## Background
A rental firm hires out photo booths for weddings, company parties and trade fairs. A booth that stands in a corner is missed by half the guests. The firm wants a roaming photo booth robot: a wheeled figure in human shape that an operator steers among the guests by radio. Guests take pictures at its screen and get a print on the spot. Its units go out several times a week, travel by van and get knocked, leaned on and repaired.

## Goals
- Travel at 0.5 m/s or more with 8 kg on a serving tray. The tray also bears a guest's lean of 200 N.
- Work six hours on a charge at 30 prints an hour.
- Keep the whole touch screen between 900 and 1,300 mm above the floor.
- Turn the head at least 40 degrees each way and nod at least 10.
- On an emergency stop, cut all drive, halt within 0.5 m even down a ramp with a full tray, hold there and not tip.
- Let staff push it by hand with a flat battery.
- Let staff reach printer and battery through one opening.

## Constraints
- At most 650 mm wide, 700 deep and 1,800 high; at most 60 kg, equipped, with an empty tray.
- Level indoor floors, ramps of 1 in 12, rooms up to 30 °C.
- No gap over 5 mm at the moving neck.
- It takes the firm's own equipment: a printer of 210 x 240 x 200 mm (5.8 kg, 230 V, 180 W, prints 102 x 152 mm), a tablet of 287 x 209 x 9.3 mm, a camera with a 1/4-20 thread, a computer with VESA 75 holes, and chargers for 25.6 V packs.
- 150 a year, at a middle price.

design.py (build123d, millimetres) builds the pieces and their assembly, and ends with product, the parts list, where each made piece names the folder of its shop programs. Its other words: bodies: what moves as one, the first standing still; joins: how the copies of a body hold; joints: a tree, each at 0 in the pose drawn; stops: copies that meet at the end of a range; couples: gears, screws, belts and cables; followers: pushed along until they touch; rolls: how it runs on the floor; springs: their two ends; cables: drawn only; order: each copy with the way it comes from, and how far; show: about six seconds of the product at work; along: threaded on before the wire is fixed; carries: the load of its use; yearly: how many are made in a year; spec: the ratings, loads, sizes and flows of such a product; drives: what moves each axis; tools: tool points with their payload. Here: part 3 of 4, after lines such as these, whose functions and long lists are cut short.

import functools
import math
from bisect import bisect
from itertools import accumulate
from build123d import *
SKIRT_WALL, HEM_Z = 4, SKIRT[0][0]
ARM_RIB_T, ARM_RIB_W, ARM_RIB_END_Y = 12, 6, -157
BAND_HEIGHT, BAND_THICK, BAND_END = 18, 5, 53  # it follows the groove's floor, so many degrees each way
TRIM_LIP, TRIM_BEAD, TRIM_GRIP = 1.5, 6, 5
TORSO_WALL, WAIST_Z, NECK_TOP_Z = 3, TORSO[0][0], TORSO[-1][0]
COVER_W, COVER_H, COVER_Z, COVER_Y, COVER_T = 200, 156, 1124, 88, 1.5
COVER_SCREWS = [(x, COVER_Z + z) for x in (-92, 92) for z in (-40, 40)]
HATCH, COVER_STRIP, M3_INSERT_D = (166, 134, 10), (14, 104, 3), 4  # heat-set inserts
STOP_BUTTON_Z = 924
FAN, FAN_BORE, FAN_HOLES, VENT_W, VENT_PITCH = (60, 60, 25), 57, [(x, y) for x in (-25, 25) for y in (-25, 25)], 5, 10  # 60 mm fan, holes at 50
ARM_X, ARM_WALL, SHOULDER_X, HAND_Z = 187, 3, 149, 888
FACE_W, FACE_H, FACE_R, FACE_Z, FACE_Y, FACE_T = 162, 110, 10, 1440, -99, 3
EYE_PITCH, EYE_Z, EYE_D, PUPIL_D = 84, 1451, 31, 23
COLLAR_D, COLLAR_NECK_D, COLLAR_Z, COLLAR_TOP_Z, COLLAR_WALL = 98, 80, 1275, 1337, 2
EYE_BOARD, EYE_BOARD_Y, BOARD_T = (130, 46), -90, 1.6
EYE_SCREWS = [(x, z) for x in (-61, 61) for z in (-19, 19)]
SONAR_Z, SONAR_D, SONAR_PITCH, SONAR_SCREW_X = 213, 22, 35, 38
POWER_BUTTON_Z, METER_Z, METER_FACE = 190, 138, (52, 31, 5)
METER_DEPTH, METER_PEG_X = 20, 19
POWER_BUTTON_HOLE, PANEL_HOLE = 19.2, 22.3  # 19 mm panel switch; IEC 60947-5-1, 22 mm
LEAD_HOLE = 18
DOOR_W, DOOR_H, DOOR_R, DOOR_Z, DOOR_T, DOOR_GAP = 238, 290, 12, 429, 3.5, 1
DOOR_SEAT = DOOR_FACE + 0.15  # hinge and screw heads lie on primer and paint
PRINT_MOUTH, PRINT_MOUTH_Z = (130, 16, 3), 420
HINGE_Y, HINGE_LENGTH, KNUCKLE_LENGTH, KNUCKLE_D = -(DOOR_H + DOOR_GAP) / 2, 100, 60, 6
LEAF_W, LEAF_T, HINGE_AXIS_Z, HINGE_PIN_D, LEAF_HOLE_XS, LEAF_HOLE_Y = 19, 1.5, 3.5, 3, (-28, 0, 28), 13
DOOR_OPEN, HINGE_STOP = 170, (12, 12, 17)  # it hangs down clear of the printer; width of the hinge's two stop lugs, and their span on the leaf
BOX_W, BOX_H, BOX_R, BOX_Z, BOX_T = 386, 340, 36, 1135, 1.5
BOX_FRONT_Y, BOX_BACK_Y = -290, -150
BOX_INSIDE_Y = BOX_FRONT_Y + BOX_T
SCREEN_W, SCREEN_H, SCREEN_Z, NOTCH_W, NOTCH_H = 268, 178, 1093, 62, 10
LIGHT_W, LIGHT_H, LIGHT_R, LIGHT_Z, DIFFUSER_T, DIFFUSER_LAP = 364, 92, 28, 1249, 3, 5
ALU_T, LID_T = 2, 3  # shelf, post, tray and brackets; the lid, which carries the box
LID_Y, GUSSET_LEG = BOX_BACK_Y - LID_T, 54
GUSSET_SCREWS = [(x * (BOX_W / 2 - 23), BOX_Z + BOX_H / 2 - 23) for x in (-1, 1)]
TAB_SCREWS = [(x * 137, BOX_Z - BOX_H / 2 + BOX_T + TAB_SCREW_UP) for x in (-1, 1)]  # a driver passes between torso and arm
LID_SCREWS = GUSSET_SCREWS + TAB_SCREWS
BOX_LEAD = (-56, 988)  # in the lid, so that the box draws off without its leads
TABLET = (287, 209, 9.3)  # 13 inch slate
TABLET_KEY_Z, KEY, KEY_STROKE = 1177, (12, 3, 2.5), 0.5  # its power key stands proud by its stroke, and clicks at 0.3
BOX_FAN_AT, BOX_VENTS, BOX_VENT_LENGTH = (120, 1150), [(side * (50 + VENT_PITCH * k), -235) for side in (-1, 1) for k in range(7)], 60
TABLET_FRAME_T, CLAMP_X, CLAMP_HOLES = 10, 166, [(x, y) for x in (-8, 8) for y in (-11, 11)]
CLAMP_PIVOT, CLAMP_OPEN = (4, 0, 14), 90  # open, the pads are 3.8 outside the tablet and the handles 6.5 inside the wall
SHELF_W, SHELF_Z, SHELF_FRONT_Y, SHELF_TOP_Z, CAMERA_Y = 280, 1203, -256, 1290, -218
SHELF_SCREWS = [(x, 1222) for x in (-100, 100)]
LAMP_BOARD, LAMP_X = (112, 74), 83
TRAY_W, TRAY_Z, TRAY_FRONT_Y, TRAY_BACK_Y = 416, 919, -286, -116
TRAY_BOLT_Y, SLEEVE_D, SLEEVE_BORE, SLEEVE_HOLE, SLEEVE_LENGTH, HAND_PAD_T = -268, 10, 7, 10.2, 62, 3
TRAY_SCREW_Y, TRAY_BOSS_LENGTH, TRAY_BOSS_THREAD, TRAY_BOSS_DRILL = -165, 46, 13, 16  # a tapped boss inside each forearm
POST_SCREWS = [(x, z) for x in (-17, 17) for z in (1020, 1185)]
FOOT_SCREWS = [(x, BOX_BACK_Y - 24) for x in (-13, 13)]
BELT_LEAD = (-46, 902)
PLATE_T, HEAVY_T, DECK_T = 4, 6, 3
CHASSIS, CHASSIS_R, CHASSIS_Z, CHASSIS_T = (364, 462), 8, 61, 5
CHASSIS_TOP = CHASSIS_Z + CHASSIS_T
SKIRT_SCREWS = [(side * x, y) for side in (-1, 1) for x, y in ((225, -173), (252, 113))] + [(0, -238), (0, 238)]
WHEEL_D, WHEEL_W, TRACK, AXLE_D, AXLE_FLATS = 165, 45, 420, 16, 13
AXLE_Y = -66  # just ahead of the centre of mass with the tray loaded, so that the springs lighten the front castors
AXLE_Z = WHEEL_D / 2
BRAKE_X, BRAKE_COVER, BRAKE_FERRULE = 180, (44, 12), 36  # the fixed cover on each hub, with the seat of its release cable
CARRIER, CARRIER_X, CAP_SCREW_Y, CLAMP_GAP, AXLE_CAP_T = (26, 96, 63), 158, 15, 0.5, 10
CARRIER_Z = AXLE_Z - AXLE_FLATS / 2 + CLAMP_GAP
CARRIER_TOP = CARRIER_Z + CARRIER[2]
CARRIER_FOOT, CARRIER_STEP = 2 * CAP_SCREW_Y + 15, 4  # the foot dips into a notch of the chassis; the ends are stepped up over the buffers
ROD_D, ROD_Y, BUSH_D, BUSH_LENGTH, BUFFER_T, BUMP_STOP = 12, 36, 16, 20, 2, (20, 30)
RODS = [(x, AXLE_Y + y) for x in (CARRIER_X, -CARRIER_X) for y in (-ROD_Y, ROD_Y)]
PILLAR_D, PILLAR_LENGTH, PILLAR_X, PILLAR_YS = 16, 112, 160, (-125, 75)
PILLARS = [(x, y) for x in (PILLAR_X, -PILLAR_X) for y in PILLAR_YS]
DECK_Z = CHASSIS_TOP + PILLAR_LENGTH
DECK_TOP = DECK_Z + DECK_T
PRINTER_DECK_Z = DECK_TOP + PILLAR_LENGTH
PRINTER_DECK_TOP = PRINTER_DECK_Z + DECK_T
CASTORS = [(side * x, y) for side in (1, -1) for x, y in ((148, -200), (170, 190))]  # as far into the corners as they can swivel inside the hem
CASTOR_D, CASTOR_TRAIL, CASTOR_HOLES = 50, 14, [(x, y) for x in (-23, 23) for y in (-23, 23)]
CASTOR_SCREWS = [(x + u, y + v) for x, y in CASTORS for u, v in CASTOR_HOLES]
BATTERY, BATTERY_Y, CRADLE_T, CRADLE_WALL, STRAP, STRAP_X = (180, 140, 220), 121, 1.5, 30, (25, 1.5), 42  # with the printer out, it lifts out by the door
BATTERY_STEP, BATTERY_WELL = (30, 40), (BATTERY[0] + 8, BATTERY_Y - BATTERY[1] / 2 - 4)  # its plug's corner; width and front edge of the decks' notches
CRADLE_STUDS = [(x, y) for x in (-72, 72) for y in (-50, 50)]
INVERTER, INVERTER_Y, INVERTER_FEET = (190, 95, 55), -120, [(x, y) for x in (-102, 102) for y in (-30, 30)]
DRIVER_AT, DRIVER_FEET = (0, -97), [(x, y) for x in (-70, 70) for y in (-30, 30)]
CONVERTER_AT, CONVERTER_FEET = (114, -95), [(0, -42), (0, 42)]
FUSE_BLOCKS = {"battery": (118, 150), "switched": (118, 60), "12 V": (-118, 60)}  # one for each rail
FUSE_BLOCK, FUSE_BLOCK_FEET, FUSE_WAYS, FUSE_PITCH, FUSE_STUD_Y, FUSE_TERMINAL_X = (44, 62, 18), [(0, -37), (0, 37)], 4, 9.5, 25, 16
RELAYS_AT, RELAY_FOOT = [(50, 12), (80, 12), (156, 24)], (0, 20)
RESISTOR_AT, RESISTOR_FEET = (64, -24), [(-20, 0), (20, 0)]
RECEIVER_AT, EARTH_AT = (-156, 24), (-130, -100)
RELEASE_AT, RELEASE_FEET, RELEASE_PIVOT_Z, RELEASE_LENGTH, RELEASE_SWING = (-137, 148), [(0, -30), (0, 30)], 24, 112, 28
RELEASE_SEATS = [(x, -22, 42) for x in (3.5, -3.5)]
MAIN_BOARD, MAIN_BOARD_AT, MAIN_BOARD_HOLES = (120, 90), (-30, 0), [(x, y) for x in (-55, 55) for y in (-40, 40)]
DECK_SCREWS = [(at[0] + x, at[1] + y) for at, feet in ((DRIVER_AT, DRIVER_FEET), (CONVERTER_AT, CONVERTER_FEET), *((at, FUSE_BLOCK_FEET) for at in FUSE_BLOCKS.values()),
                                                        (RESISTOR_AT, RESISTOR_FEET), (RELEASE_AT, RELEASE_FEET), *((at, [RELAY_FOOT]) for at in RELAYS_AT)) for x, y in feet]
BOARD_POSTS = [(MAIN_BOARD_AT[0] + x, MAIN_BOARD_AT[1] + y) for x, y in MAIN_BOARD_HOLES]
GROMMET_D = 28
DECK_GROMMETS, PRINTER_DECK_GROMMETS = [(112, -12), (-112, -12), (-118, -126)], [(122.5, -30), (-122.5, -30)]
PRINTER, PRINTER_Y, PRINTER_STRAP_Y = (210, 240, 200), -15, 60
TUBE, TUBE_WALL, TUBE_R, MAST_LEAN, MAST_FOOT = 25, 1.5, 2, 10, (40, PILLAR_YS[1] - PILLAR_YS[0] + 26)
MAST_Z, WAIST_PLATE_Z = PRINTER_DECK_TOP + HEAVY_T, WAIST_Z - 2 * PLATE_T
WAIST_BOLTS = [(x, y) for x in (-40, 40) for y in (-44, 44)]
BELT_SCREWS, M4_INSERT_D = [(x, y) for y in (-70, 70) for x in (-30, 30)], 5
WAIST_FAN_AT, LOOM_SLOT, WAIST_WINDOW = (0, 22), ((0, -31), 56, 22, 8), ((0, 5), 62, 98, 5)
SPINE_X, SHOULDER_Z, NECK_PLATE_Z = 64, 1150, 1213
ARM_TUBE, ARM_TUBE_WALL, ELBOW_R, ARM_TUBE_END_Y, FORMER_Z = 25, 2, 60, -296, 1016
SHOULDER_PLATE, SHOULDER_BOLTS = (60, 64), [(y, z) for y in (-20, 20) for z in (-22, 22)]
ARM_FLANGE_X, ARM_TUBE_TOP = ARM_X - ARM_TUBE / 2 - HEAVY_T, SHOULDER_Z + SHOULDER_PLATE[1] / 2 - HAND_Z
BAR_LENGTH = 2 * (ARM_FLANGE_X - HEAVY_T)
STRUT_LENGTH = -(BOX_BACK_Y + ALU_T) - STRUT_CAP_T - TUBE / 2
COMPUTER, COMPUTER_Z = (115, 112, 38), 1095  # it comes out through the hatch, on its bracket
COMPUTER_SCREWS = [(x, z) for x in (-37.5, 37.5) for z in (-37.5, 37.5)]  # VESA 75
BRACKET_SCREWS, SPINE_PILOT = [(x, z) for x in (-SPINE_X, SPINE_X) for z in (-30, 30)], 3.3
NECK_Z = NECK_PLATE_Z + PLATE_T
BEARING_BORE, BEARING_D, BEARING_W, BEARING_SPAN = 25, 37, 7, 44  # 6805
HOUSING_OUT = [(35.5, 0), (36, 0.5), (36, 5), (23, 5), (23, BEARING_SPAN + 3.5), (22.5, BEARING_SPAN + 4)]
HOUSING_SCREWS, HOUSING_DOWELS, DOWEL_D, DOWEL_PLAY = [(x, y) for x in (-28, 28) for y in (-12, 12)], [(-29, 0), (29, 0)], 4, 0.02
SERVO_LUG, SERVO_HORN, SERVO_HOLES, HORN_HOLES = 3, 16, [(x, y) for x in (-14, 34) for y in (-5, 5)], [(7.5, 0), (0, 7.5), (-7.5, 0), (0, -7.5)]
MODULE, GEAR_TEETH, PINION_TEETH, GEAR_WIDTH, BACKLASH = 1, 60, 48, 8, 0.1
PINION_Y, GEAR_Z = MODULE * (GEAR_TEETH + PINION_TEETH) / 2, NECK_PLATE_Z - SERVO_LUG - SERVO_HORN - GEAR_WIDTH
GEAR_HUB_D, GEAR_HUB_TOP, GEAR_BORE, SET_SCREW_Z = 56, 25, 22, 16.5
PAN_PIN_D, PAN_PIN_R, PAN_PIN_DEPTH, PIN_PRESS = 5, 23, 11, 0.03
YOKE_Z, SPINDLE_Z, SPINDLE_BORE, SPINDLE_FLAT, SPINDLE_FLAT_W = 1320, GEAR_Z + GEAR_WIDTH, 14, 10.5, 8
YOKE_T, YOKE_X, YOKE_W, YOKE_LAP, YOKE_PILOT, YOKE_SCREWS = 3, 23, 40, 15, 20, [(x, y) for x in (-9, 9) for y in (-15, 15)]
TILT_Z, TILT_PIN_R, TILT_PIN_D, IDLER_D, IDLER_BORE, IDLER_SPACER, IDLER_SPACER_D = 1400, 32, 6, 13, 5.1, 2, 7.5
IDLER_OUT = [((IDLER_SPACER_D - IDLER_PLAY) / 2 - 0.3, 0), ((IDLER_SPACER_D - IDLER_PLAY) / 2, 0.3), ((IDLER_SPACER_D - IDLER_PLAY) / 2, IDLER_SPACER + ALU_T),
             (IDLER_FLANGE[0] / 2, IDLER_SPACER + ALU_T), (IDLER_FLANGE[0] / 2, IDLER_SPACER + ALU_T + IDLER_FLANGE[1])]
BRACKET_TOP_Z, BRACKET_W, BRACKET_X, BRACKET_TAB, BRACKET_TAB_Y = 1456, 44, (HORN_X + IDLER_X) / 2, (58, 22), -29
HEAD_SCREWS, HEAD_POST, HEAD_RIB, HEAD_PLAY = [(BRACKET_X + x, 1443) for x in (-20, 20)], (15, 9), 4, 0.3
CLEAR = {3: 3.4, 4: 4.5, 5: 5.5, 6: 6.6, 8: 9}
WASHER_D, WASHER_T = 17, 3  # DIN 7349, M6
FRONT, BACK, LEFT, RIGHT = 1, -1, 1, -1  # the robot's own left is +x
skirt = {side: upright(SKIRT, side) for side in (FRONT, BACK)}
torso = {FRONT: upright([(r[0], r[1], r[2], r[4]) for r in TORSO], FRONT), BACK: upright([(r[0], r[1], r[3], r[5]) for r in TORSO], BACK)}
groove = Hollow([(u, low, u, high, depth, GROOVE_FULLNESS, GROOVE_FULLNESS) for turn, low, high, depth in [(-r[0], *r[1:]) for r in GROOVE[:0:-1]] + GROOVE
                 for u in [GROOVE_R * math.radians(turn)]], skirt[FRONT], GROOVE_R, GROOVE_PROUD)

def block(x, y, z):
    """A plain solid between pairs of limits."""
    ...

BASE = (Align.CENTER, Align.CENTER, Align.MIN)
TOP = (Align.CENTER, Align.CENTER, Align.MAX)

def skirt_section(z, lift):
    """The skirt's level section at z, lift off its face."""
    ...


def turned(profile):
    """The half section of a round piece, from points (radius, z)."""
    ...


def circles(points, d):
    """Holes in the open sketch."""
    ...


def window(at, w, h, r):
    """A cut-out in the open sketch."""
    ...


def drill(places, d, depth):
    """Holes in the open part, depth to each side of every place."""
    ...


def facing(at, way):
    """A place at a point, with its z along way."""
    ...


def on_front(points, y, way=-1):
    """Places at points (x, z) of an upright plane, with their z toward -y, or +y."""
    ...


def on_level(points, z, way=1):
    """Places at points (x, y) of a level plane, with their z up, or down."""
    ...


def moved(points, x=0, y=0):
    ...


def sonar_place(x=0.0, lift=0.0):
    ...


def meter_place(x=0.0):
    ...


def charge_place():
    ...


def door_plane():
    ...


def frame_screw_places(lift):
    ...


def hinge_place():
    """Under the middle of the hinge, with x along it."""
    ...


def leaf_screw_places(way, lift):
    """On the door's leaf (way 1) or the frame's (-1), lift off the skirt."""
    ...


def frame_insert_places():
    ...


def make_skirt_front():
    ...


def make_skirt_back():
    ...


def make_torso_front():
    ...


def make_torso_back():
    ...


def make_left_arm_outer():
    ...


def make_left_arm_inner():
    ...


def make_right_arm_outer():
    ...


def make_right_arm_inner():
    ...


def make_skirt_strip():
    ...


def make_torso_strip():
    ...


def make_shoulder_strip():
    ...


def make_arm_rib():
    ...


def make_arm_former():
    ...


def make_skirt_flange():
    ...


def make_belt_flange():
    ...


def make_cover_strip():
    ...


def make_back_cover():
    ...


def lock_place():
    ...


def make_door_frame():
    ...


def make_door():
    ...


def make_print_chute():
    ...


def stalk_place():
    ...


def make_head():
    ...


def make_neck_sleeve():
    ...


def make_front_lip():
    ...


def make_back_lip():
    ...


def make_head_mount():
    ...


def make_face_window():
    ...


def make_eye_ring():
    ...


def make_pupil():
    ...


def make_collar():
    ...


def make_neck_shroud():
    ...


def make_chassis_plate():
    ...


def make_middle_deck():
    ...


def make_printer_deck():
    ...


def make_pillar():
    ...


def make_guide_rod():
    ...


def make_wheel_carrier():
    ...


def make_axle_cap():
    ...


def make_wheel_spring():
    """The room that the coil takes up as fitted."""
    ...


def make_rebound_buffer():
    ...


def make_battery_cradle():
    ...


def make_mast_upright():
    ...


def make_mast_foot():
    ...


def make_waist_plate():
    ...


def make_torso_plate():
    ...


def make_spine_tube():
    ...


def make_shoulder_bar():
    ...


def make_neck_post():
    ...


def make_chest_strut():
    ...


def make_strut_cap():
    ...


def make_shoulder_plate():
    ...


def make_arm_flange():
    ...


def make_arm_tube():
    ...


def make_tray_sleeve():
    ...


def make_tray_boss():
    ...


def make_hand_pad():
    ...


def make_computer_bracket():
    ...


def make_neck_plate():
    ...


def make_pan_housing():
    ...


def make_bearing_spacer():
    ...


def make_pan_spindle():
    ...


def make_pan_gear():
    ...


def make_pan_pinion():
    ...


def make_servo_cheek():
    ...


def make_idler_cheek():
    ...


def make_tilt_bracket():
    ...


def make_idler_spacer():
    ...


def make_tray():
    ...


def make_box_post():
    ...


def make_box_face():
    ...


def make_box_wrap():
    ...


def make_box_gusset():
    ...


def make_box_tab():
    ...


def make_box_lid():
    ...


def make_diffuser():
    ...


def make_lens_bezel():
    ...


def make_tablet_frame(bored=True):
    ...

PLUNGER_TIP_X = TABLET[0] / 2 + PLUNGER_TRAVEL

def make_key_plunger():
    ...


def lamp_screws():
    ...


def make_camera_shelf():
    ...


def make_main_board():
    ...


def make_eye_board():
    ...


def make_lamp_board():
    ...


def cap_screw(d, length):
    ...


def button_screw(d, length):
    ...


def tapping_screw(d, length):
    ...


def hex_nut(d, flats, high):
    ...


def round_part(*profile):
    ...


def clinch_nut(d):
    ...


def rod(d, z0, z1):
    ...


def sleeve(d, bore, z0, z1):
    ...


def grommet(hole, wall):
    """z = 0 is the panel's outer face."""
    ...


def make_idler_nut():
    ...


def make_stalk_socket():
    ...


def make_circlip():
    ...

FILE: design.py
# ================================================================ Bought units, insides
def make_hub_stator():
    inner_end = CARRIER_X - CARRIER[0] / 2 - 2 - TRACK / 2
    with BuildPart() as stator:
        revolve(turned([(4, inner_end), (AXLE_D / 2, inner_end), (AXLE_D / 2, -8), (36, -8), (36, -13), (55, -13), (55, 13), (36, 13), (36, 8),
                        (AXLE_D / 2, 8), (AXLE_D / 2, 19), (0, 19), (0, inner_end + 6), (4, inner_end + 6)]), Axis.Z)
        for side in (-1, 1):
            add(block((-10, 10), (side * AXLE_FLATS / 2, side * 10), (inner_end, inner_end + CARRIER[0] + 3)), mode=Mode.SUBTRACT)
        with Locations((0, 0, BRAKE_X - TRACK / 2)):
            Cylinder(BRAKE_COVER[0] / 2, BRAKE_COVER[1])
            Cylinder(4.5, BRAKE_FERRULE, rotation=(-90, 0, 0), align=BASE)
    return stator.part


def make_hub_rotor():
    w, seat = WHEEL_W / 2, AXLE_D / 2 + 0.03
    with BuildPart() as rotor:
        revolve(turned([(seat, -w), (22, -w), (26, 3 - w), (64, 3 - w), (64, w - 3), (26, w - 3), (22, w), (0, w), (0, 19.1), (seat, 19.1), (seat, 8.1),
                        (18, 8.1), (18, 16), (56, 16), (56, -16), (18, -16), (18, -8.1), (seat, -8.1)]), Axis.Z)
    return rotor.part


def tyre(d, bore, width, shoulder):
    with BuildPart() as part:
        Cylinder(d / 2, width)
        fillet(part.edges().filter_by(GeomType.CIRCLE), shoulder)
        Hole(bore / 2)
    return part.part


def make_castor_plate():
    with BuildPart() as plate:
        with BuildSketch():
            RectangleRounded(60, 60, 5)
            circles(CASTOR_HOLES, CLEAR[5])
        extrude(amount=-2)
        revolve(turned([(0, 0), (20, 0), (20, -7), (5, -7), (5, -10), (8, -10), (8, -11), (0, -11)]), Axis.Z)
    return plate.part


def make_castor_fork():
    axle = CASTOR_D / 2 - CHASSIS_Z
    with BuildPart() as fork:
        with BuildSketch(Plane.YZ):
            Polygon((-14, -8), (14, -8), (CASTOR_TRAIL + 7, axle + 3), (CASTOR_TRAIL + 5, axle - 6), (CASTOR_TRAIL - 6, axle - 6), (-14, -14), align=None)
        extrude(amount=13, both=True)
        add(block((-10.5, 10.5), (-40, 50), (-60, -9.9)), mode=Mode.SUBTRACT)
        add(sleeve(42, 10, -9.9, -7))
        drill([(0, 0, 0)], 10.1, 20)
        with Locations(facing((0, CASTOR_TRAIL, axle), (1, 0, 0))):
            Cylinder(3, 29)
    return fork.part


def make_bump_stop():
    d, high = BUMP_STOP
    return round_part((0, -18), (3, -18), (3, 0), (d / 2, 0), (d / 2, high - 2), (d / 2 - 2, high), (0, high))


def case(size, r, feet=(), foot=(14, 14)):
    """A unit's housing on z = 0, with a 2 mm lug for each M4 screw."""
    with BuildPart() as unit:
        with BuildSketch():
            RectangleRounded(size[0], size[1], r)
        extrude(amount=size[2])
        chamfer(unit.edges().group_by(Axis.Z)[-1], min(r / 2, 1))
        if feet:
            with BuildSketch():
                with Locations(*feet):
                    Rectangle(*foot)
                circles(feet, CLEAR[4])
            extrude(amount=2)
    return unit.part


def strap(*half):
    """A closed band drawn tight over the corners (x, y) and their mirror images, with z along its width."""
    corners = [*half, *((-x, y) for x, y in half[::-1])]
    with BuildPart() as band:
        with BuildSketch():
            Polygon(*corners, align=None)
            offset(amount=STRAP[1])
            Polygon(*corners, align=None, mode=Mode.SUBTRACT)
        extrude(amount=STRAP[0] / 2, both=True)
    return band.part


def make_motor_driver():
    with BuildPart() as driver:
        add(case((128, 97, 22), 2, DRIVER_FEET, (13, 20)))
        with Locations((0, -8, 21)), GridLocations(8, 0, 15, 1):
            Box(2.5, 76, 10, align=BASE)
        with Locations((0, 40, 21)), GridLocations(40, 0, 3, 1):
            Box(34, 10, 8, align=BASE)
    return driver.part


def make_fuse_block():
    top = FUSE_BLOCK[2]
    with BuildPart() as fuses:
        add(case(FUSE_BLOCK, 4, FUSE_BLOCK_FEET))
        with BuildSketch(Plane.XY.offset(top)):  # the positive bus, from its stud to every fuse
            Polygon((-13, -18), (-6, -18), (-6, FUSE_STUD_Y - 4), (5, FUSE_STUD_Y - 4), (5, FUSE_STUD_Y + 4), (-13, FUSE_STUD_Y + 4), align=None)
        extrude(amount=1.5)
        with Locations((0, FUSE_STUD_Y, top), (0, -FUSE_STUD_Y, top)):  # plus and minus
            Cylinder(2.5, 8, align=BASE)
        with Locations((0, 0, top)), GridLocations(0, FUSE_PITCH, 1, FUSE_WAYS):
            Box(19, 4, 12, align=BASE)
            with Locations((FUSE_TERMINAL_X, 0)):
                Cylinder(3.5, 2, align=BASE)
    return fuses.part


def make_release_base():
    _, seat_y, seat_z = RELEASE_SEATS[0]
    with BuildPart() as base:
        with BuildSketch():
            RectangleRounded(24, 72, 4)
            circles(RELEASE_FEET, CLEAR[4])
        extrude(amount=2)
        add(block((-8, 8), (seat_y, seat_y + 8), (2, seat_z + 6)))  # it seats both sheaths, and holds the switch
        for side in (-1, 1):
            add(block((side * 3.1, side * 5), (seat_y, 14), (2, RELEASE_PIVOT_Z + 10)))
        with Locations(facing((0, 0, RELEASE_PIVOT_Z), (1, 0, 0))):
            Cylinder(3, 14)
    return base.part


def make_release_lever():
    with BuildPart() as lever:  # about its pivot; it latches at both ends
        with BuildSketch(Plane.YZ):
            SlotCenterPoint((0, RELEASE_LENGTH / 2 - 10), (0, 0), 14)
            Circle(3.03, mode=Mode.SUBTRACT)
        extrude(amount=3, both=True)
        add(rod(18, RELEASE_LENGTH - 40, RELEASE_LENGTH))
    return lever.part


def make_fan():
    with BuildPart() as fan:
        with BuildSketch():
            RectangleRounded(*FAN[:2], 4)
            Circle(FAN_BORE / 2, mode=Mode.SUBTRACT)
            Circle(13)
            circles(FAN_HOLES, 3.3)
        extrude(amount=FAN[2])
        with PolarLocations(20.5, 4, 45):
            Box(19, 3, 3, align=BASE)
        with Locations((0, 0, 14)), PolarLocations(18.5, 7):
            Box(16, 1.2, 18, rotation=(40, 0, 0))
    return fan.part

def make_battery():
    x, y, top = BATTERY[0] / 2, BATTERY[1] / 2, BATTERY[2]
    with BuildPart() as battery:
        add(case(BATTERY, 4))
        add(block((x - BATTERY_STEP[0], x), (-y, y), (top - BATTERY_STEP[1], top)), mode=Mode.SUBTRACT)
        with Locations((x - BATTERY_STEP[0], y - 15, top - BATTERY_STEP[1] / 2)):  # XT60 socket
            Box(16, 16, 8)
        with Locations((0, -17, top), (0, 17, top)):  # finger grips
            Box(52, 20, 25, align=TOP, mode=Mode.SUBTRACT)
    return battery.part


def make_printer():
    with BuildPart() as printer:  # prints leave at +y; both plugs are in the face at -y
        add(case(PRINTER, 8))
        with Locations((0, PRINTER[1] / 2, PRINT_MOUTH_Z - PRINTER_DECK_TOP)):
            Box(120, 40, 8, mode=Mode.SUBTRACT)
    return printer.part


def make_computer():
    with BuildPart() as computer:
        add(case(COMPUTER, 10))
        drill([(x, y, 0) for x, y in COMPUTER_SCREWS], 4, 8)
    return computer.part


def make_servo_case():
    with BuildPart() as servo:
        add(block((-10, 30), (-10, 10), (-30, 10)))
        add(block((-17.5, 37.5), (-9.5, 9.5), (-SERVO_LUG, 0)))
        Cylinder(5.8, 11.5, align=BASE)
        drill([(x, y, 0) for x, y in SERVO_HOLES], 4.2, 4)
        drill([(0, 0, 10)], 6, 8)
    return servo.part


def make_servo_output():
    with BuildPart() as horn:
        revolve(turned([(0, 2), (2.97, 2), (2.97, 11.6), (4.5, 11.6), (4.5, SERVO_HORN - 4), (10.5, SERVO_HORN - 4), (10.5, SERVO_HORN), (3.95, SERVO_HORN),
                        (3.95, SERVO_HORN + 1.5), (0, SERVO_HORN + 1.5)]), Axis.Z)
        drill([(x, y, SERVO_HORN) for x, y in HORN_HOLES], 3, 5)
    return horn.part


def make_sonar():
    with BuildPart() as sonar:
        add(block((-45, 45), (-13, 13), (-28, -18)))
        for side in (-1, 1):
            with Locations((side * SONAR_PITCH / 2, 0, -18)):
                Cylinder(SONAR_D / 2, 18, align=BASE)
            with Locations((side * SONAR_SCREW_X, 0, -18)):
                Cylinder(4, 18 - SKIRT_WALL - 0.4, align=BASE)
            drill([(side * SONAR_PITCH / 2, 0, 0)], SONAR_D - 3, 1)
            drill([(side * SONAR_SCREW_X, 0, 0)], 3, 14)
    return sonar.part


def make_light_band():
    r, sections = BAND_HEIGHT / 2, []
    first, last = groove.run_round(-BAND_END) + r, groove.run_round(BAND_END) - r
    cap = [(r * math.sin(math.radians(turn)), r * math.cos(math.radians(turn))) for turn in (20, 40, 60, 78)]  # its end caps are round
    stations = [(first + (last - first) * (1 - math.cos(math.pi * k / 28)) / 2, r) for k in range(29)]
    for s, half in [*((first - run, w) for run, w in cap[::-1]), *stations, *((last + run, w) for run, w in cap)]:
        turns, out = [groove.turn_at(s, half * k / 2) for k in range(-2, 3)], -groove.normal(s, math.pi / 2)
        back = [groove.point(s, t, -0.15) for t in turns]
        along = (back[-1] - back[0]).cross(out).normalized()
        back = [p - along * (p - back[0]).dot(along) for p in back]
        crown = [back[-1] + out * BAND_THICK / 2, back[2] + out * BAND_THICK * (1 + half / r) / 2, back[0] + out * BAND_THICK / 2]
        sections.append(Wire([Edge.make_spline(back, parameters=list(range(5))), Edge.make_line(back[-1], crown[0]),
                              Edge.make_spline(crown, parameters=list(range(3))), Edge.make_line(crown[-1], back[0])]))
    with BuildPart() as band:
        add(Solid.make_loft(sections))
    return band.part


def make_edge_trim():
    with BuildPart() as trim:
        for outer, inner, z, high, mode in ((TRIM_LIP, -SKIRT_WALL - TRIM_LIP, -TRIM_BEAD, TRIM_BEAD + TRIM_GRIP, Mode.ADD), (0.2, -SKIRT_WALL - 0.3, 0, TRIM_GRIP, Mode.SUBTRACT)):
            with BuildSketch(Plane.XY.offset(z)):
                add(skirt_section(HEM_Z + 2, outer))
                add(skirt_section(HEM_Z + 2, inner), mode=Mode.SUBTRACT)
            extrude(amount=high, dir=(0, 0, 1), mode=mode)
    return trim.part


def make_voltmeter():
    r, catch = PANEL_HOLE / 2 - 0.15, -SKIRT_WALL - 0.1
    with BuildPart() as meter:
        add(round_part((0, -METER_DEPTH), (r, -METER_DEPTH), (r, catch - 5), (r + 0.8, catch - 0.5), (r + 0.8, catch), (r, catch), (r, -1), (r - 1, -1),
                       (r - 1, 2 - METER_DEPTH), (0, 2 - METER_DEPTH)))
        Box(30, 7, 2 * METER_DEPTH, mode=Mode.INTERSECT)  # leaves two sprung catches
        with BuildSketch():
            Circle(r)
            window((-r, 0), 6, 9, 0.5)
            window((r, 0), 6, 9, 0.5)
        extrude(amount=-METER_DEPTH)
        add(case(METER_FACE, 2))
        with Locations((0, 0, METER_FACE[2])):
            Box(METER_FACE[0] - 8, METER_FACE[1] - 8, 0.6, align=TOP, mode=Mode.SUBTRACT)
        with Locations((-METER_PEG_X, 0), (METER_PEG_X, 0)):
            Cylinder(1.6, SKIRT_WALL, align=TOP)
    return meter.part


def hinge_leaf(way, knuckles):
    """A leaf of the door's hinge that points along y (way 1) or against it, with knuckles between pairs of x."""
    with BuildPart() as leaf:
        add(block((-HINGE_LENGTH / 2, HINGE_LENGTH / 2), (way * (KNUCKLE_D / 2 + 1), way * LEAF_W), (0, LEAF_T)))
        fillet(leaf.edges().filter_by(Axis.Z).group_by(Axis((0, 0, 0), (0, way, 0)))[-1], 2)
        for x0, x1 in knuckles:
            add(block((x0, x1), (0, way * KNUCKLE_D), (0, LEAF_T)))
            with Locations(facing((x0, 0, HINGE_AXIS_Z), (1, 0, 0))):
                Cylinder(KNUCKLE_D / 2, x1 - x0, align=BASE)
        drill([(x, way * LEAF_HOLE_Y, 0) for x in LEAF_HOLE_XS], CLEAR[3], 2 * LEAF_T)
    return leaf.part


def make_frame_leaf():
    (wide, near, far), turn, drop = HINGE_STOP, math.radians(DOOR_OPEN), HINGE_AXIS_Z - LEAF_T
    land = [(r * math.cos(turn) + drop * math.sin(turn), HINGE_AXIS_Z + r * math.sin(turn) - drop * math.cos(turn)) for r in (near, far)]
    with BuildPart() as leaf:  # with the pin, and the lugs that the open leaf lands on
        add(hinge_leaf(-1, [(-HINGE_LENGTH / 2, -KNUCKLE_LENGTH / 2), (KNUCKLE_LENGTH / 2, HINGE_LENGTH / 2)]))
        with Locations(facing((0, 0, HINGE_AXIS_Z), (1, 0, 0))):
            Cylinder(HINGE_PIN_D / 2, HINGE_LENGTH)
        with BuildSketch(*(Plane.YZ.offset(side * (HINGE_LENGTH - wide - 6) / 2) for side in (-1, 1))):
            Polygon(*land, (land[1][0], LEAF_T), (land[0][0], LEAF_T), align=None)
        extrude(amount=wide / 2, both=True)
    return leaf.part


def make_door_leaf():
    with BuildPart() as leaf:
        add(hinge_leaf(1, [(0.1 - KNUCKLE_LENGTH / 2, KNUCKLE_LENGTH / 2 - 0.1)]))
        drill([facing((0, 0, HINGE_AXIS_Z), (1, 0, 0))], HINGE_PIN_D + 0.04, HINGE_LENGTH / 2)
    return leaf.part


def make_lock_barrel():
    with BuildPart() as barrel:
        add(sleeve(19, 12, -15, 0))
        Box(16, 20, 40, mode=Mode.INTERSECT)
        add(round_part((6, 0), (11, 0), (11, 1.5), (9, 3), (6, 3)))
    return barrel.part


def make_lock_plug():
    with BuildPart() as plug:
        add(rod(11.94, -15.2, 3))
        Box(7, 7, 17, align=TOP)
        drill([(0, 0, -17)], 4, 9)
        with BuildSketch(Plane.YZ):  # the key
            with Locations((0, 15)):
                Circle(10)
            Rectangle(7, 12, align=(Align.CENTER, Align.MIN))
            circles([(0, 19)], 5)
        extrude(amount=1, both=True)
    return plug.part


def make_lock_cam():
    with BuildPart() as cam:
        with BuildSketch(Plane.YZ):
            Polygon((-8, -17.2), (17, -17.2), (19, -10.4), (28, -10.4), (28, -8.4), (17.5, -8.4), (15.5, -15.2), (-8, -15.2), align=None)
        extrude(amount=7, both=True)
        Box(7, 7, 40, mode=Mode.SUBTRACT)
    return cam.part


def make_tablet():
    with BuildPart() as tablet:
        add(case(TABLET, 5))
        with Locations((-TABLET[0] / 2, SCREEN_Z - TABLET_KEY_Z, TABLET[2] / 2)):
            Box(2 * KEY[2], KEY[0] + 0.1, KEY[1] + 0.1, mode=Mode.SUBTRACT)
    return tablet.part


def make_power_key():
    with BuildPart() as key:
        Box(KEY[1], KEY[0], KEY[2], align=TOP)
    return key.part


def make_clamp_base():
    with BuildPart() as base:
        with BuildSketch():
            RectangleRounded(24, 30, 3)
            circles(CLAMP_HOLES, 3.2)
        extrude(amount=1.5)
        for side in (-1, 1):
            add(block((-6, 10), (side * 3.1, side * 5), (1, 20)))
        with Locations(facing(CLAMP_PIVOT, (0, 1, 0))):
            Cylinder(2, 12)
    return base.part


def make_clamp_lever():
    with BuildPart() as lever:
        with BuildSketch(Plane.XZ):
            Polygon((-1, 10), (38, 10), (38, 18), (12, 18), (24, 30), (45, 30), (45, 37), (20, 37), (-1, 17), align=None)
        extrude(amount=3, both=True)
        drill([facing(CLAMP_PIVOT, (0, 1, 0))], 4.06, 4)
        with Locations((33, 0, TABLET[2] - TABLET_FRAME_T)):  # the spindle is set to press the pad on the tablet; the linkage is one piece
            Cylinder(4.5, 5, align=BASE)
            Cylinder(2, 21, align=BASE)
    return lever.part


def make_camera():
    with BuildPart() as camera:  # z = 0 is the tripod face; the lens looks along -y
        add(block((-21, 21), (-20, 20), (0, 42)))
        with Locations(facing((0, -20, 21), (0, -1, 0))):
            Cylinder(14, 36, align=BASE)
            Cylinder(7, 48, align=BASE)
        drill([(0, 0, 0)], 6.35, 7)
    return camera.part


def make_quick_release():
    high = LIGHT_Z - 21 - SHELF_Z - ALU_T
    with BuildPart() as mount:  # Arca-Swiss, 38 mm dovetail
        Box(52, 44, high - 7, align=BASE)
        Box(38, 40, high, align=BASE)
        Cylinder(3.175, high + 4.5, align=BASE)
        with Locations(facing((26, 0, 9), (1, 0, 0))):
            Cylinder(7, 16, align=BASE)
        drill([(0, 0, 0)], 6.35, 10)
    return mount.part


# ================================================================ Places
UP, DOWN, FORE, AFT, TO_LEFT, TO_RIGHT = (0, 0, 1), (0, 0, -1), (0, -1, 0), (0, 1, 0), (1, 0, 0), (-1, 0, 0)
SIDES = (LEFT, RIGHT)


def front_at(y, z, x=0):
    """For a flat piece that faces the front, with its back at y."""
    return Pos(x, y, z) * Rot(90, 0, 0)


def side_at(side, x, z, y=0):
    """For a piece with its z outward and its y up."""
    return Plane((side * x, y, z), x_dir=(0, side, 0), z_dir=(side, 0, 0)).location


wheel_places = [side_at(side, TRACK / 2, AXLE_Z, AXLE_Y) for side in SIDES]
pan_servo_place = Pos(0, PINION_Y, NECK_PLATE_Z - SERVO_LUG) * Rot(180, 0, 0)
tilt_servo_place = Plane((YOKE_X + SERVO_LUG, 0, TILT_Z), x_dir=DOWN, z_dir=TO_LEFT).location
idler_place = side_at(RIGHT, YOKE_X, TILT_Z)
power_button_place = skirt[BACK].spot(0, POWER_BUTTON_Z).location
stop_button_place = torso[BACK].spot(0, STOP_BUTTON_Z).location
lock_face = lock_place()
lamp_places = [front_at(SHELF_FRONT_Y - 6, LIGHT_Z, side * LAMP_X) for side in SIDES]
gusset_places = [front_at(LID_Y, z, x) * Rot(0, 0, turn) for (x, z), turn in zip(GUSSET_SCREWS, (90, 0))]
plunger_place = side_at(RIGHT, PLUNGER_TIP_X, TABLET_KEY_Z, BOX_INSIDE_Y + TABLET[2] / 2)
release_place = Pos(*RELEASE_AT, DECK_TOP)
fan_places = [Pos(*WAIST_FAN_AT, WAIST_Z), front_at(LID_Y, BOX_FAN_AT[1], BOX_FAN_AT[0])]
shoulder_bolt_places = [side_at(side, BAR_LENGTH / 2, SHOULDER_Z + z, y) * Rot(180, 0, 0) for side in SIDES for y, z in SHOULDER_BOLTS]
tray_bolts, tray_screws = ([(side * ARM_X, y) for side in SIDES] for y in (TRAY_BOLT_Y, TRAY_SCREW_Y))
cap_screws = [(side * CARRIER_X, AXLE_Y + y) for side in SIDES for y in (-CAP_SCREW_Y, CAP_SCREW_Y)]

if __name__ == "__main__":
    stator, rotor, wheel_tyre = make_hub_stator(), make_hub_rotor(), tyre(WHEEL_D, 128, WHEEL_W, 10)
    castor_plate, castor_fork, castor_wheel = make_castor_plate(), make_castor_fork(), tyre(CASTOR_D, 6.06, 20, 5)
    carrier, axle_cap, guide_rod, pillar = make_wheel_carrier(), make_axle_cap(), make_guide_rod(), make_pillar()
    wheel_spring, rebound_buffer, bump_stop = make_wheel_spring(), make_rebound_buffer(), make_bump_stop()
    mast_foot, mast_upright, spine_tube, neck_post = make_mast_foot(), make_mast_upright(), make_spine_tube(), make_neck_post()
    shoulder_plate, arm_flange, arm_tube, tray_sleeve = make_shoulder_plate(), make_arm_flange(), make_arm_tube(), make_tray_sleeve()
    arm_former, hand_pad, belt_flange, gusset = make_arm_former(), make_hand_pad(), make_belt_flange(), make_box_gusset()
    servo_case, servo_output, clamp_base, clamp_lever = make_servo_case(), make_servo_output(), make_clamp_base(), make_clamp_lever()
    eye_ring, pupil, lamp_board, tray_boss = make_eye_ring(), make_pupil(), make_lamp_board(), make_tray_boss()
    cover_strip, relay, fuse_block, fan = make_cover_strip(), case((28, 28, 30), 2, [RELAY_FOOT]), make_fuse_block(), make_fan()
    skirt_strip, torso_strip, shoulder_strip, arm_rib, box_tab = make_skirt_strip(), make_torso_strip(), make_shoulder_strip(), make_arm_rib(), make_box_tab()
    cradle_side = (BATTERY[1] + 4 + CRADLE_T) / 2
    battery_strap = strap((cradle_side, -CHASSIS_T), (cradle_side, CRADLE_WALL), (BATTERY[1] / 2, CRADLE_T + BATTERY[2]))
    assembly = Compound(children=[
        Pos(0, 0, CHASSIS_Z) * make_chassis_plate(),  # Chassis plate-1
        *[Pos(x, y, CHASSIS_Z) * castor_plate for x, y in CASTORS],  # Castor plate
        *[Pos(x, y, CHASSIS_Z) * castor_fork for x, y in CASTORS],  # Castor fork
        *[facing((x, y + CASTOR_TRAIL, CASTOR_D / 2), TO_LEFT) * castor_wheel for x, y in CASTORS],  # Castor wheel
        *[place * button_screw(5, 8) for place in on_level(CASTOR_SCREWS, CHASSIS_Z - 2, -1)],  # Castor screw
        *[Pos(x, y, CHASSIS_TOP) * guide_rod for x, y in RODS],  # Guide rod
        *[Pos(x, y, CHASSIS_TOP) * pillar for x, y in PILLARS],  # Pillar
        *[Pos(x, y, DECK_TOP) * pillar for x, y in PILLARS],  # Pillar
        *[place * cap_screw(6, 16) for place in on_level(RODS, CHASSIS_Z - WASHER_T, -1) + on_level(PILLARS, CHASSIS_Z, -1)],  # Chassis screw
        *[place * sleeve(WASHER_D, 6.4, 0, WASHER_T) for place in on_level(RODS, CHASSIS_Z, -1) + on_level(RODS, DECK_TOP)],  # Rod washer
        *[Pos(x, y, CHASSIS_TOP) * rebound_buffer for x, y in RODS],  # Rebound buffer
        *[Pos(side * CARRIER_X, AXLE_Y, CARRIER_Z) * carrier for side in SIDES],  # Wheel carrier
        *[Pos(x, y, z) * sleeve(BUSH_D, ROD_D, 0, BUSH_LENGTH) for z in (CARRIER_Z + CARRIER_STEP, CARRIER_TOP - BUSH_LENGTH) for x, y in RODS],  # Guide bush
        *[Pos(side * CARRIER_X, AXLE_Y, CARRIER_TOP) * bump_stop for side in SIDES],  # Bump stop
        *[place * stator for place in wheel_places],  # Hub stator
        *[place * rotor for place in wheel_places],  # Hub rotor
        *[place * wheel_tyre for place in wheel_places],  # Tyre
        *[Pos(side * CARRIER_X, AXLE_Y, CARRIER_Z - CLAMP_GAP - AXLE_CAP_T) * axle_cap for side in SIDES],  # Axle cap
        *[place * cap_screw(6, 25) for place in on_level(cap_screws, CARRIER_Z - CLAMP_GAP - AXLE_CAP_T, -1)],  # Axle screw
        *[Pos(x, y, CARRIER_TOP) * wheel_spring for x, y in RODS],  # Wheel spring
        Pos(0, BATTERY_Y, CHASSIS_TOP) * make_battery_cradle(),  # Battery cradle-1
        *[place * rod(5, 0, 12) for place in on_level(moved(CRADLE_STUDS, y=BATTERY_Y), CHASSIS_TOP + CRADLE_T, -1)],  # Cradle stud
        *[place * hex_nut(5, 8, 4.7) for place in on_level(moved(CRADLE_STUDS, y=BATTERY_Y), CHASSIS_Z, -1)],  # Cradle nut
        Pos(0, BATTERY_Y, CHASSIS_TOP + CRADLE_T) * make_battery(),  # Battery-1
        *[side_at(LEFT, side * STRAP_X, CHASSIS_TOP, BATTERY_Y) * battery_strap for side in SIDES],  # Battery strap
        Pos(0, INVERTER_Y, CHASSIS_TOP) * case(INVERTER, 5, INVERTER_FEET, (16, 16)),  # Inverter-1
        *[place * button_screw(4, 6) for place in on_level(moved(INVERTER_FEET, y=INVERTER_Y), CHASSIS_TOP + 2)],  # Inverter screw
        Pos(*EARTH_AT, CHASSIS_TOP) * button_screw(4, 6),  # Earth screw-1
        Pos(0, 0, DECK_Z) * make_middle_deck(),  # Middle deck-1
        *[place * clinch_nut(4) for place in on_level(DECK_SCREWS, DECK_Z, -1)],  # Deck nut
        *[place * sleeve(4.2, 3, 0, 10) for place in on_level(BOARD_POSTS, DECK_Z)],  # Board standoff
        *[place * grommet(GROMMET_D, DECK_T) for place in on_level(DECK_GROMMETS, DECK_TOP) + on_level(PRINTER_DECK_GROMMETS, PRINTER_DECK_TOP)],  # Deck grommet
        *[place * cap_screw(6, 16) for place in on_level(RODS, DECK_TOP + WASHER_T)],  # Rod screw
        *[place * rod(6, -30, 0) for place in on_level(PILLARS, DECK_Z + DECK_T / 2 + 15)],  # Pillar stud
        Pos(*DRIVER_AT, DECK_TOP) * make_motor_driver(),  # Motor driver-1
        Pos(*CONVERTER_AT, DECK_TOP) * case((62, 72, 30), 3, CONVERTER_FEET),  # Converter-1
        *[Pos(*at, DECK_TOP) * fuse_block for at in FUSE_BLOCKS.values()],  # Fuse block
        release_place * make_release_base(),  # Release base-1
        release_place * Pos(0, 0, RELEASE_PIVOT_Z) * Rot(RELEASE_SWING / 2, 0, 0) * make_release_lever(),  # Release lever-1
        Pos(*RELAYS_AT[2], DECK_TOP) * relay,  # Main relay-1
        *[Pos(*at, DECK_TOP) * relay for at in RELAYS_AT[1::-1]],  # Stop relay
        Pos(*RESISTOR_AT, DECK_TOP) * case((29, 16, 15), 2, RESISTOR_FEET, (12, 11)),  # Precharge resistor-1
        *[place * button_screw(4, 8) for place in on_level(DECK_SCREWS, DECK_TOP + 2)],  # Deck screw
        Pos(*RECEIVER_AT, DECK_TOP) * case((22, 36, 12), 2),  # Radio receiver-1
        Pos(*MAIN_BOARD_AT, DECK_Z + 10) * make_main_board(),  # Main board-1
        *[place * button_screw(3, 6) for place in on_level(BOARD_POSTS, DECK_Z + 10 + BOARD_T)],  # Board screw
        Pos(0, 0, PRINTER_DECK_Z) * make_printer_deck(),  # Printer deck-1
        Pos(0, PRINTER_Y, PRINTER_DECK_TOP) * make_printer(),  # Printer-1
        front_at(PRINTER_STRAP_Y, PRINTER_DECK_TOP) * strap((PRINTER[0] / 2, -DECK_T), (PRINTER[0] / 2, PRINTER[2])),  # Printer strap-1
        *[Pos(side * PILLAR_X, 0, PRINTER_DECK_TOP) * mast_foot for side in SIDES],  # Mast foot
        *[Pos(side * PILLAR_X, 0, MAST_Z) * Rot(0, 0, 90 - 90 * side) * Rot(0, -MAST_LEAN, 0) * mast_upright for side in SIDES],  # Mast upright
        Pos(0, 0, WAIST_PLATE_Z) * make_waist_plate(),  # Waist plate-1
        *[place * cap_screw(6, 20) for place in on_level(PILLARS, MAST_Z)],  # Mast screw
        Location() * make_skirt_front(),  # Skirt front-1
        Location() * make_skirt_back(),  # Skirt back-1
        *[Rot(0, 0, turn) * skirt_strip for turn in (0, 180)],  # Skirt strip
        Pos(0, 0, CHASSIS_TOP) * make_skirt_flange(),  # Skirt flange-1
        *[place * sleeve(6, 5, -8, 0) for place in on_level(SKIRT_SCREWS, CHASSIS_TOP, -1)],  # Skirt insert
        *[place * cap_screw(5, 12) for place in on_level(SKIRT_SCREWS, CHASSIS_Z, -1)],  # Skirt screw
        Pos(0, 0, HEM_Z) * make_edge_trim(),  # Edge trim-1
        Location() * make_light_band(),  # Light band-1
        sonar_place() * make_sonar(),  # Sonar-1
        *[sonar_place(side * SONAR_SCREW_X, -0.15) * button_screw(3, 12) for side in SIDES],  # Sonar screw
        power_button_place * round_part((0, -32), (8, -32), (8, -20), (9.5, -20), (9.5, 0), (11, 0), (11, 1), (10, 2), (7.5, 2), (7.5, 1.5), (7, 1.5), (7, 2.5), (0, 2.5)),  # Power button-1
        power_button_place * Pos(0, 0, -SKIRT_WALL - 3.1) * hex_nut(19, 22, 3),  # Power button nut-1
        meter_place() * make_voltmeter(),  # Voltmeter-1
        charge_place() * round_part((0, -13), (3.25, -13), (3.25, -8), (4, -8), (4, 0), (5, 0), (5, 2), (2.8, 2), (2.8, -7), (0, -7)),  # Charging socket-1
        charge_place() * Pos(0, 0, -SKIRT_WALL - 4.1) * hex_nut(8, 13, 4),  # Socket nut-1
        door_plane().location * make_door_frame(),  # Door frame-1
        *[place * sleeve(M3_INSERT_D, 3, -4, 0) for place in frame_insert_places()],  # Frame insert
        *[place * button_screw(3, 8) for place in frame_screw_places(DOOR_SEAT)],  # Frame screw
        door_plane().location * make_door(),  # Door-1
        Location() * make_print_chute(),  # Print chute-1
        hinge_place() * make_frame_leaf(),  # Frame leaf-1
        hinge_place() * make_door_leaf(),  # Door leaf-1
        *[place * button_screw(3, 10) for way in (1, -1) for place in leaf_screw_places(way, DOOR_SEAT + LEAF_T)],  # Hinge screw
        *[place * Rot(180, 0, 0) * hex_nut(3, 5.5, 2.4) for place in leaf_screw_places(1, 0)],  # Hinge nut
        lock_face * make_lock_barrel(),  # Lock barrel-1
        lock_face * make_lock_plug(),  # Lock plug-1
        lock_face * Pos(0, 0, -DOOR_T - 3.1) * hex_nut(19, 22, 3),  # Lock nut-1
        lock_face * make_lock_cam(),  # Lock cam-1
        lock_face * Pos(0, 0, -17.2) * Rot(180, 0, 0) * round_part((0, -7), (2, -7), (2, 0), (6, 0), (6, 1), (3.5, 1), (3, 3), (0, 3)),  # Lock screw-1
        Pos(0, 0, WAIST_Z - PLATE_T) * make_torso_plate(),  # Torso plate-1
        *[Pos(side * SPINE_X, 0, WAIST_Z) * spine_tube for side in SIDES],  # Spine tube
        side_at(LEFT, -BAR_LENGTH / 2, SHOULDER_Z) * make_shoulder_bar(),  # Shoulder bar-1
        *[side_at(side, BAR_LENGTH / 2, SHOULDER_Z) * shoulder_plate for side in SIDES],  # Shoulder plate
        front_at(-TUBE / 2, SHOULDER_Z) * make_chest_strut(),  # Chest strut-1
        front_at(-TUBE / 2 - STRUT_LENGTH, SHOULDER_Z) * make_strut_cap(),  # Strut cap-1
        *[Pos(side * SPINE_X, 0, SHOULDER_Z + TUBE / 2) * neck_post for side in SIDES],  # Neck post
        Pos(0, 0, NECK_PLATE_Z) * make_neck_plate(),  # Neck plate-1
        *[place * clinch_nut(6) for place in on_level(WAIST_BOLTS, WAIST_Z)],  # Waist nut
        *[place * cap_screw(6, 16) for place in on_level(WAIST_BOLTS, WAIST_PLATE_Z, -1)],  # Waist screw
        front_at(TUBE / 2 + ALU_T, COMPUTER_Z) * make_computer_bracket(),  # Computer bracket-1
        Pos(0, TUBE / 2 + ALU_T, COMPUTER_Z) * Rot(-90, 0, 0) * make_computer(),  # Computer-1
        *[place * button_screw(4, 8) for place in on_front(moved(COMPUTER_SCREWS, y=COMPUTER_Z), TUBE / 2)],  # Computer screw
        *[place * tapping_screw(4.2, 9.5) for place in on_front(moved(BRACKET_SCREWS, y=COMPUTER_Z), TUBE / 2 + ALU_T, 1)],  # Bracket screw
        *[Pos(side * ARM_X, 0, HAND_Z) * arm_tube for side in SIDES],  # Arm tube
        *[side_at(side, ARM_FLANGE_X, SHOULDER_Z) * arm_flange for side in SIDES],  # Arm flange
        *[Pos(x, y, TRAY_Z - SLEEVE_LENGTH) * tray_sleeve for x, y in tray_bolts],  # Tray sleeve
        *[Pos(x, y, TRAY_Z - TRAY_BOSS_LENGTH) * tray_boss for x, y in tray_screws],  # Tray boss
        *[Pos(side * ARM_X, 0, FORMER_Z) * Rot(0, 0, turn) * arm_former for side in SIDES for turn in (0, 180)],  # Arm former
        *[side_at(LEFT, side * ARM_X - ARM_RIB_T / 2, 0) * arm_rib for side in SIDES],  # Arm rib
        Pos(ARM_X, 0, 0) * make_left_arm_outer(),  # Left arm outer-1
        Pos(ARM_X, 0, 0) * make_left_arm_inner(),  # Left arm inner-1
        Pos(-ARM_X, 0, 0) * make_right_arm_outer(),  # Right arm outer-1
        Pos(-ARM_X, 0, 0) * make_right_arm_inner(),  # Right arm inner-1
        *[place * cap_screw(6, 12) for place in shoulder_bolt_places],  # Shoulder screw
        Pos(0, 0, NECK_Z) * make_pan_housing(),  # Pan housing-1
        *[Pos(0, 0, NECK_Z + z) * sleeve(BEARING_D, 29.3, 0, BEARING_W) for z in (0, BEARING_SPAN - BEARING_W)],  # Pan bearing outer
        *[Pos(0, 0, NECK_Z + z) * sleeve(28.8, BEARING_BORE, 0, BEARING_W) for z in (0, BEARING_SPAN - BEARING_W)],  # Pan bearing inner
        Pos(0, 0, NECK_Z + BEARING_W) * make_bearing_spacer(),  # Bearing spacer-1
        Pos(0, 0, SPINDLE_Z) * Rot(0, 0, 180) * make_pan_spindle(),  # Pan spindle-1
        Pos(0, 0, NECK_Z - 1.25) * make_circlip(),  # Circlip-1
        *[place * cap_screw(4, 10) for place in on_level(HOUSING_SCREWS, NECK_Z + HOUSING_OUT[2][1])],  # Housing screw
        *[place * rod(DOWEL_D, 0, 10) for place in on_level(HOUSING_DOWELS, NECK_PLATE_Z)],  # Housing dowel

        Pos(0, 0, GEAR_Z) * Rot(0, 0, 180) * make_pan_gear(),  # Pan gear-1
        Pos(0, PAN_PIN_R, GEAR_Z + GEAR_HUB_TOP - PAN_PIN_DEPTH) * rod(PAN_PIN_D, 0, 16),  # Pan stop pin-1
        facing((0, -SPINDLE_FLAT - 16, GEAR_Z + SET_SCREW_Z), FORE) * rod(5, -16, 0),  # Set screw-1
        *[place * servo_case for place in (pan_servo_place, tilt_servo_place)],  # Servo case
        *[place * servo_output for place in (pan_servo_place, tilt_servo_place)],  # Servo output
        *[pan_servo_place * Pos(x, y, 0) * cap_screw(4, 8) for x, y in SERVO_HOLES],  # Pan servo screw
        *[tilt_servo_place * Pos(x, y, 0) * cap_screw(3, 8) for x, y in SERVO_HOLES],  # Servo screw
        Pos(0, PINION_Y, GEAR_Z) * Rot(0, 0, -180 / PINION_TEETH) * make_pan_pinion(),  # Pan pinion-1
        *[pan_servo_place * Pos(x, y, SERVO_HORN + GEAR_WIDTH) * cap_screw(3, 12) for x, y in HORN_HOLES],  # Pinion screw
        Location() * make_torso_front(),  # Torso front-1
        Location() * make_torso_back(),  # Torso back-1
        *[Rot(0, 0, turn) * torso_strip for turn in (0, 180)],  # Torso strip
        *[Rot(0, 0, turn) * shoulder_strip for turn in (0, 180)],  # Shoulder strip
        *[Pos(0, 0, WAIST_Z) * Rot(0, 0, turn) * belt_flange for turn in (0, 180)],  # Belt flange
        *[place * sleeve(M4_INSERT_D, 4, -8, 0) for place in on_level(BELT_SCREWS, WAIST_Z, -1)],  # Belt insert
        *[place * button_screw(4, 12) for place in on_level(BELT_SCREWS, WAIST_Z - PLATE_T, -1)],  # Belt screw
        stop_button_place * round_part((0, -38), (10, -38), (10, -18), (11, -18), (11, 0), (14.5, 0), (14.5, 5), (9, 6), (9, 10), (16, 10), (16, 15), (13, 18), (7, 20), (0, 20.5)),  # Stop button-1
        stop_button_place * Pos(0, 0, -TORSO_WALL - 4.7) * hex_nut(22, 26, 4),  # Stop button nut-1
        torso[FRONT].spot(*BELT_LEAD).location * grommet(LEAD_HOLE, TORSO_WALL),  # Belt grommet-1
        *[front_at(COVER_Y - TORSO_WALL, COVER_Z, x) * cover_strip for x, _ in COVER_SCREWS[::2]],  # Cover strip
        *[place * sleeve(M3_INSERT_D, 3, -6, 0) for place in on_front(COVER_SCREWS, COVER_Y - TORSO_WALL, 1)],  # Cover insert
        front_at(COVER_Y + COVER_T, COVER_Z) * make_back_cover(),  # Back cover-1
        *[place * button_screw(3, 10) for place in on_front(COVER_SCREWS, COVER_Y + COVER_T, 1)],  # Cover screw
        Pos(0, 0, COLLAR_Z) * make_collar(),  # Collar-1
        Pos(0, 0, TILT_Z) * make_neck_shroud(),  # Neck shroud-1
        Pos(0, 0, YOKE_Z) * make_servo_cheek(),  # Servo cheek-1
        Pos(0, 0, YOKE_Z) * make_idler_cheek(),  # Idler cheek-1
        *[place * cap_screw(3, 12) for place in on_level(YOKE_SCREWS, YOKE_Z + 2 * YOKE_T)],  # Yoke screw
        idler_place * round_part((5.4, -3), (IDLER_D / 2, -3), (IDLER_D / 2, 0), (7.5, 0), (7.5, 1), (5.4, 1)),  # Idler bearing outer-1
        idler_place * sleeve(7.8, 5, -3, 1),  # Idler bearing inner-1
        idler_place * Pos(0, -TILT_PIN_R, -YOKE_T) * rod(TILT_PIN_D, 0, 10),  # Tilt stop pin-1
        Pos(0, 0, TILT_Z) * make_tilt_bracket(),  # Tilt bracket-1
        *[place * clinch_nut(4) for place in on_front(HEAD_SCREWS, BRACKET_TAB_Y + ALU_T, 1)],  # Head nut
        *[tilt_servo_place * Pos(x, y, SERVO_HORN + ALU_T) * button_screw(3, 6) for x, y in HORN_HOLES],  # Horn screw
        idler_place * Pos(0, 0, 1) * make_idler_spacer(),  # Idler spacer-1
        idler_place * Pos(0, 0, 1 + IDLER_OUT[-1][1]) * cap_screw(5, 16),  # Idler screw-1
        idler_place * Pos(0, 0, -YOKE_T) * Rot(180, 0, 0) * make_idler_nut(),  # Idler nut-1
        Location() * make_head(),  # Head-1
        Location() * make_neck_sleeve(),  # Neck sleeve-1
        Location() * make_front_lip(),  # Front lip-1
        Location() * make_back_lip(),  # Back lip-1
        Location() * make_head_mount(),  # Head mount-1
        stalk_place() * make_stalk_socket(),  # Stalk socket-1
        *[place * cap_screw(4, 10) for place in on_front(HEAD_SCREWS, BRACKET_TAB_Y - HEAD_RIB)],  # Head screw
        front_at(EYE_BOARD_Y, EYE_Z) * make_eye_board(),  # Eye board-1
        *[place * tapping_screw(2.9, 9.5) for place in on_front(moved(EYE_SCREWS, y=EYE_Z), EYE_BOARD_Y - BOARD_T)],  # Eye screw
        front_at(FACE_Y + FACE_T, FACE_Z) * make_face_window(),  # Face window-1
        *[front_at(FACE_Y + FACE_T, EYE_Z, side * EYE_PITCH / 2) * eye_ring for side in SIDES],  # Eye ring
        *[front_at(FACE_Y + FACE_T, EYE_Z, side * EYE_PITCH / 2) * pupil for side in SIDES],  # Pupil
        *[Pos(x, y, TRAY_Z - HAND_PAD_T) * hand_pad for x, y in tray_bolts],  # Hand pad
        Pos(0, 0, TRAY_Z) * make_tray(),  # Tray-1
        *[place * clinch_nut(5) for place in on_level(FOOT_SCREWS, TRAY_Z, -1)],  # Foot nut
        *[place * button_screw(6, 70) for place in on_level(tray_bolts, TRAY_Z + ALU_T)],  # Tray bolt
        *[place * hex_nut(6, 10, 5.2) for place in on_level(tray_bolts, TRAY_Z - SLEEVE_LENGTH, -1)],  # Tray nut
        *[place * button_screw(6, 12) for place in on_level(tray_screws, TRAY_Z + ALU_T)],  # Tray screw
        Location() * make_box_post(),  # Box post-1
        *[place * clinch_nut(5) for place in on_front(POST_SCREWS, BOX_BACK_Y + ALU_T, 1)],  # Post nut
        *[place * button_screw(5, 8) for place in on_level(FOOT_SCREWS, TRAY_Z + 2 * ALU_T)],  # Foot screw
        front_at(BOX_BACK_Y, BOX_Z) * make_box_lid(),  # Box lid-1
        *[place * button_screw(5, 8) for place in on_front(POST_SCREWS, LID_Y)],  # Post screw
        facing((0, LID_Y, SHOULDER_Z), FORE) * button_screw(8, 16),  # Strut screw-1
        Location() * make_camera_shelf(),  # Camera shelf-1
        *[place * clinch_nut(4) for place in on_front(SHELF_SCREWS, LID_Y - ALU_T)],  # Shelf nut
        *[place * button_screw(4, 8) for place in on_front(SHELF_SCREWS, BOX_BACK_Y, 1)],  # Shelf screw
        *[place * sleeve(4.2, 3, 0, 8) for place in on_front(lamp_screws(), SHELF_FRONT_Y + ALU_T)],  # Lamp standoff
        *[place * lamp_board for place in lamp_places],  # Lamp board
        *[place * button_screw(3, 6) for place in on_front(lamp_screws(), SHELF_FRONT_Y - 6 - BOARD_T)],  # Lamp screw
        Pos(0, CAMERA_Y, SHELF_Z + ALU_T) * make_quick_release(),  # Quick release-1
        facing((0, CAMERA_Y, SHELF_Z), DOWN) * round_part((0, -10), (3.175, -10), (3.175, 0), (10, 0), (10, 7), (0, 7)),  # Thumb screw-1
        Pos(0, CAMERA_Y, LIGHT_Z - 21) * make_camera(),  # Camera-1
        front_at(BOX_INSIDE_Y, BOX_Z) * make_box_face(),  # Box face-1
        front_at(BOX_BACK_Y, BOX_Z) * make_box_wrap(),  # Box wrap-1
        *[place * gusset for place in gusset_places],  # Box gusset
        *[front_at(LID_Y, z, x) * box_tab for x, z in TAB_SCREWS],  # Box tab
        *[place * clinch_nut(4) for place in on_front(LID_SCREWS, LID_Y - BOX_T)],  # Gusset nut
        *[place * button_screw(4, 8) for place in on_front(LID_SCREWS, BOX_BACK_Y, 1)],  # Lid screw
        *[place * grommet(LEAD_HOLE, LID_T) for place in on_front([BOX_LEAD], BOX_BACK_Y, 1)],  # Box grommet
        front_at(BOX_INSIDE_Y + DIFFUSER_T, LIGHT_Z) * make_diffuser(),  # Diffuser-1
        front_at(BOX_INSIDE_Y, LIGHT_Z) * make_lens_bezel(),  # Lens bezel-1
        front_at(BOX_INSIDE_Y + TABLET_FRAME_T, SCREEN_Z) * make_tablet_frame(),  # Tablet frame-1
        Pos(0, BOX_INSIDE_Y, SCREEN_Z) * Rot(-90, 0, 0) * make_tablet(),  # Tablet-1
        plunger_place * make_key_plunger(),  # Key plunger-1
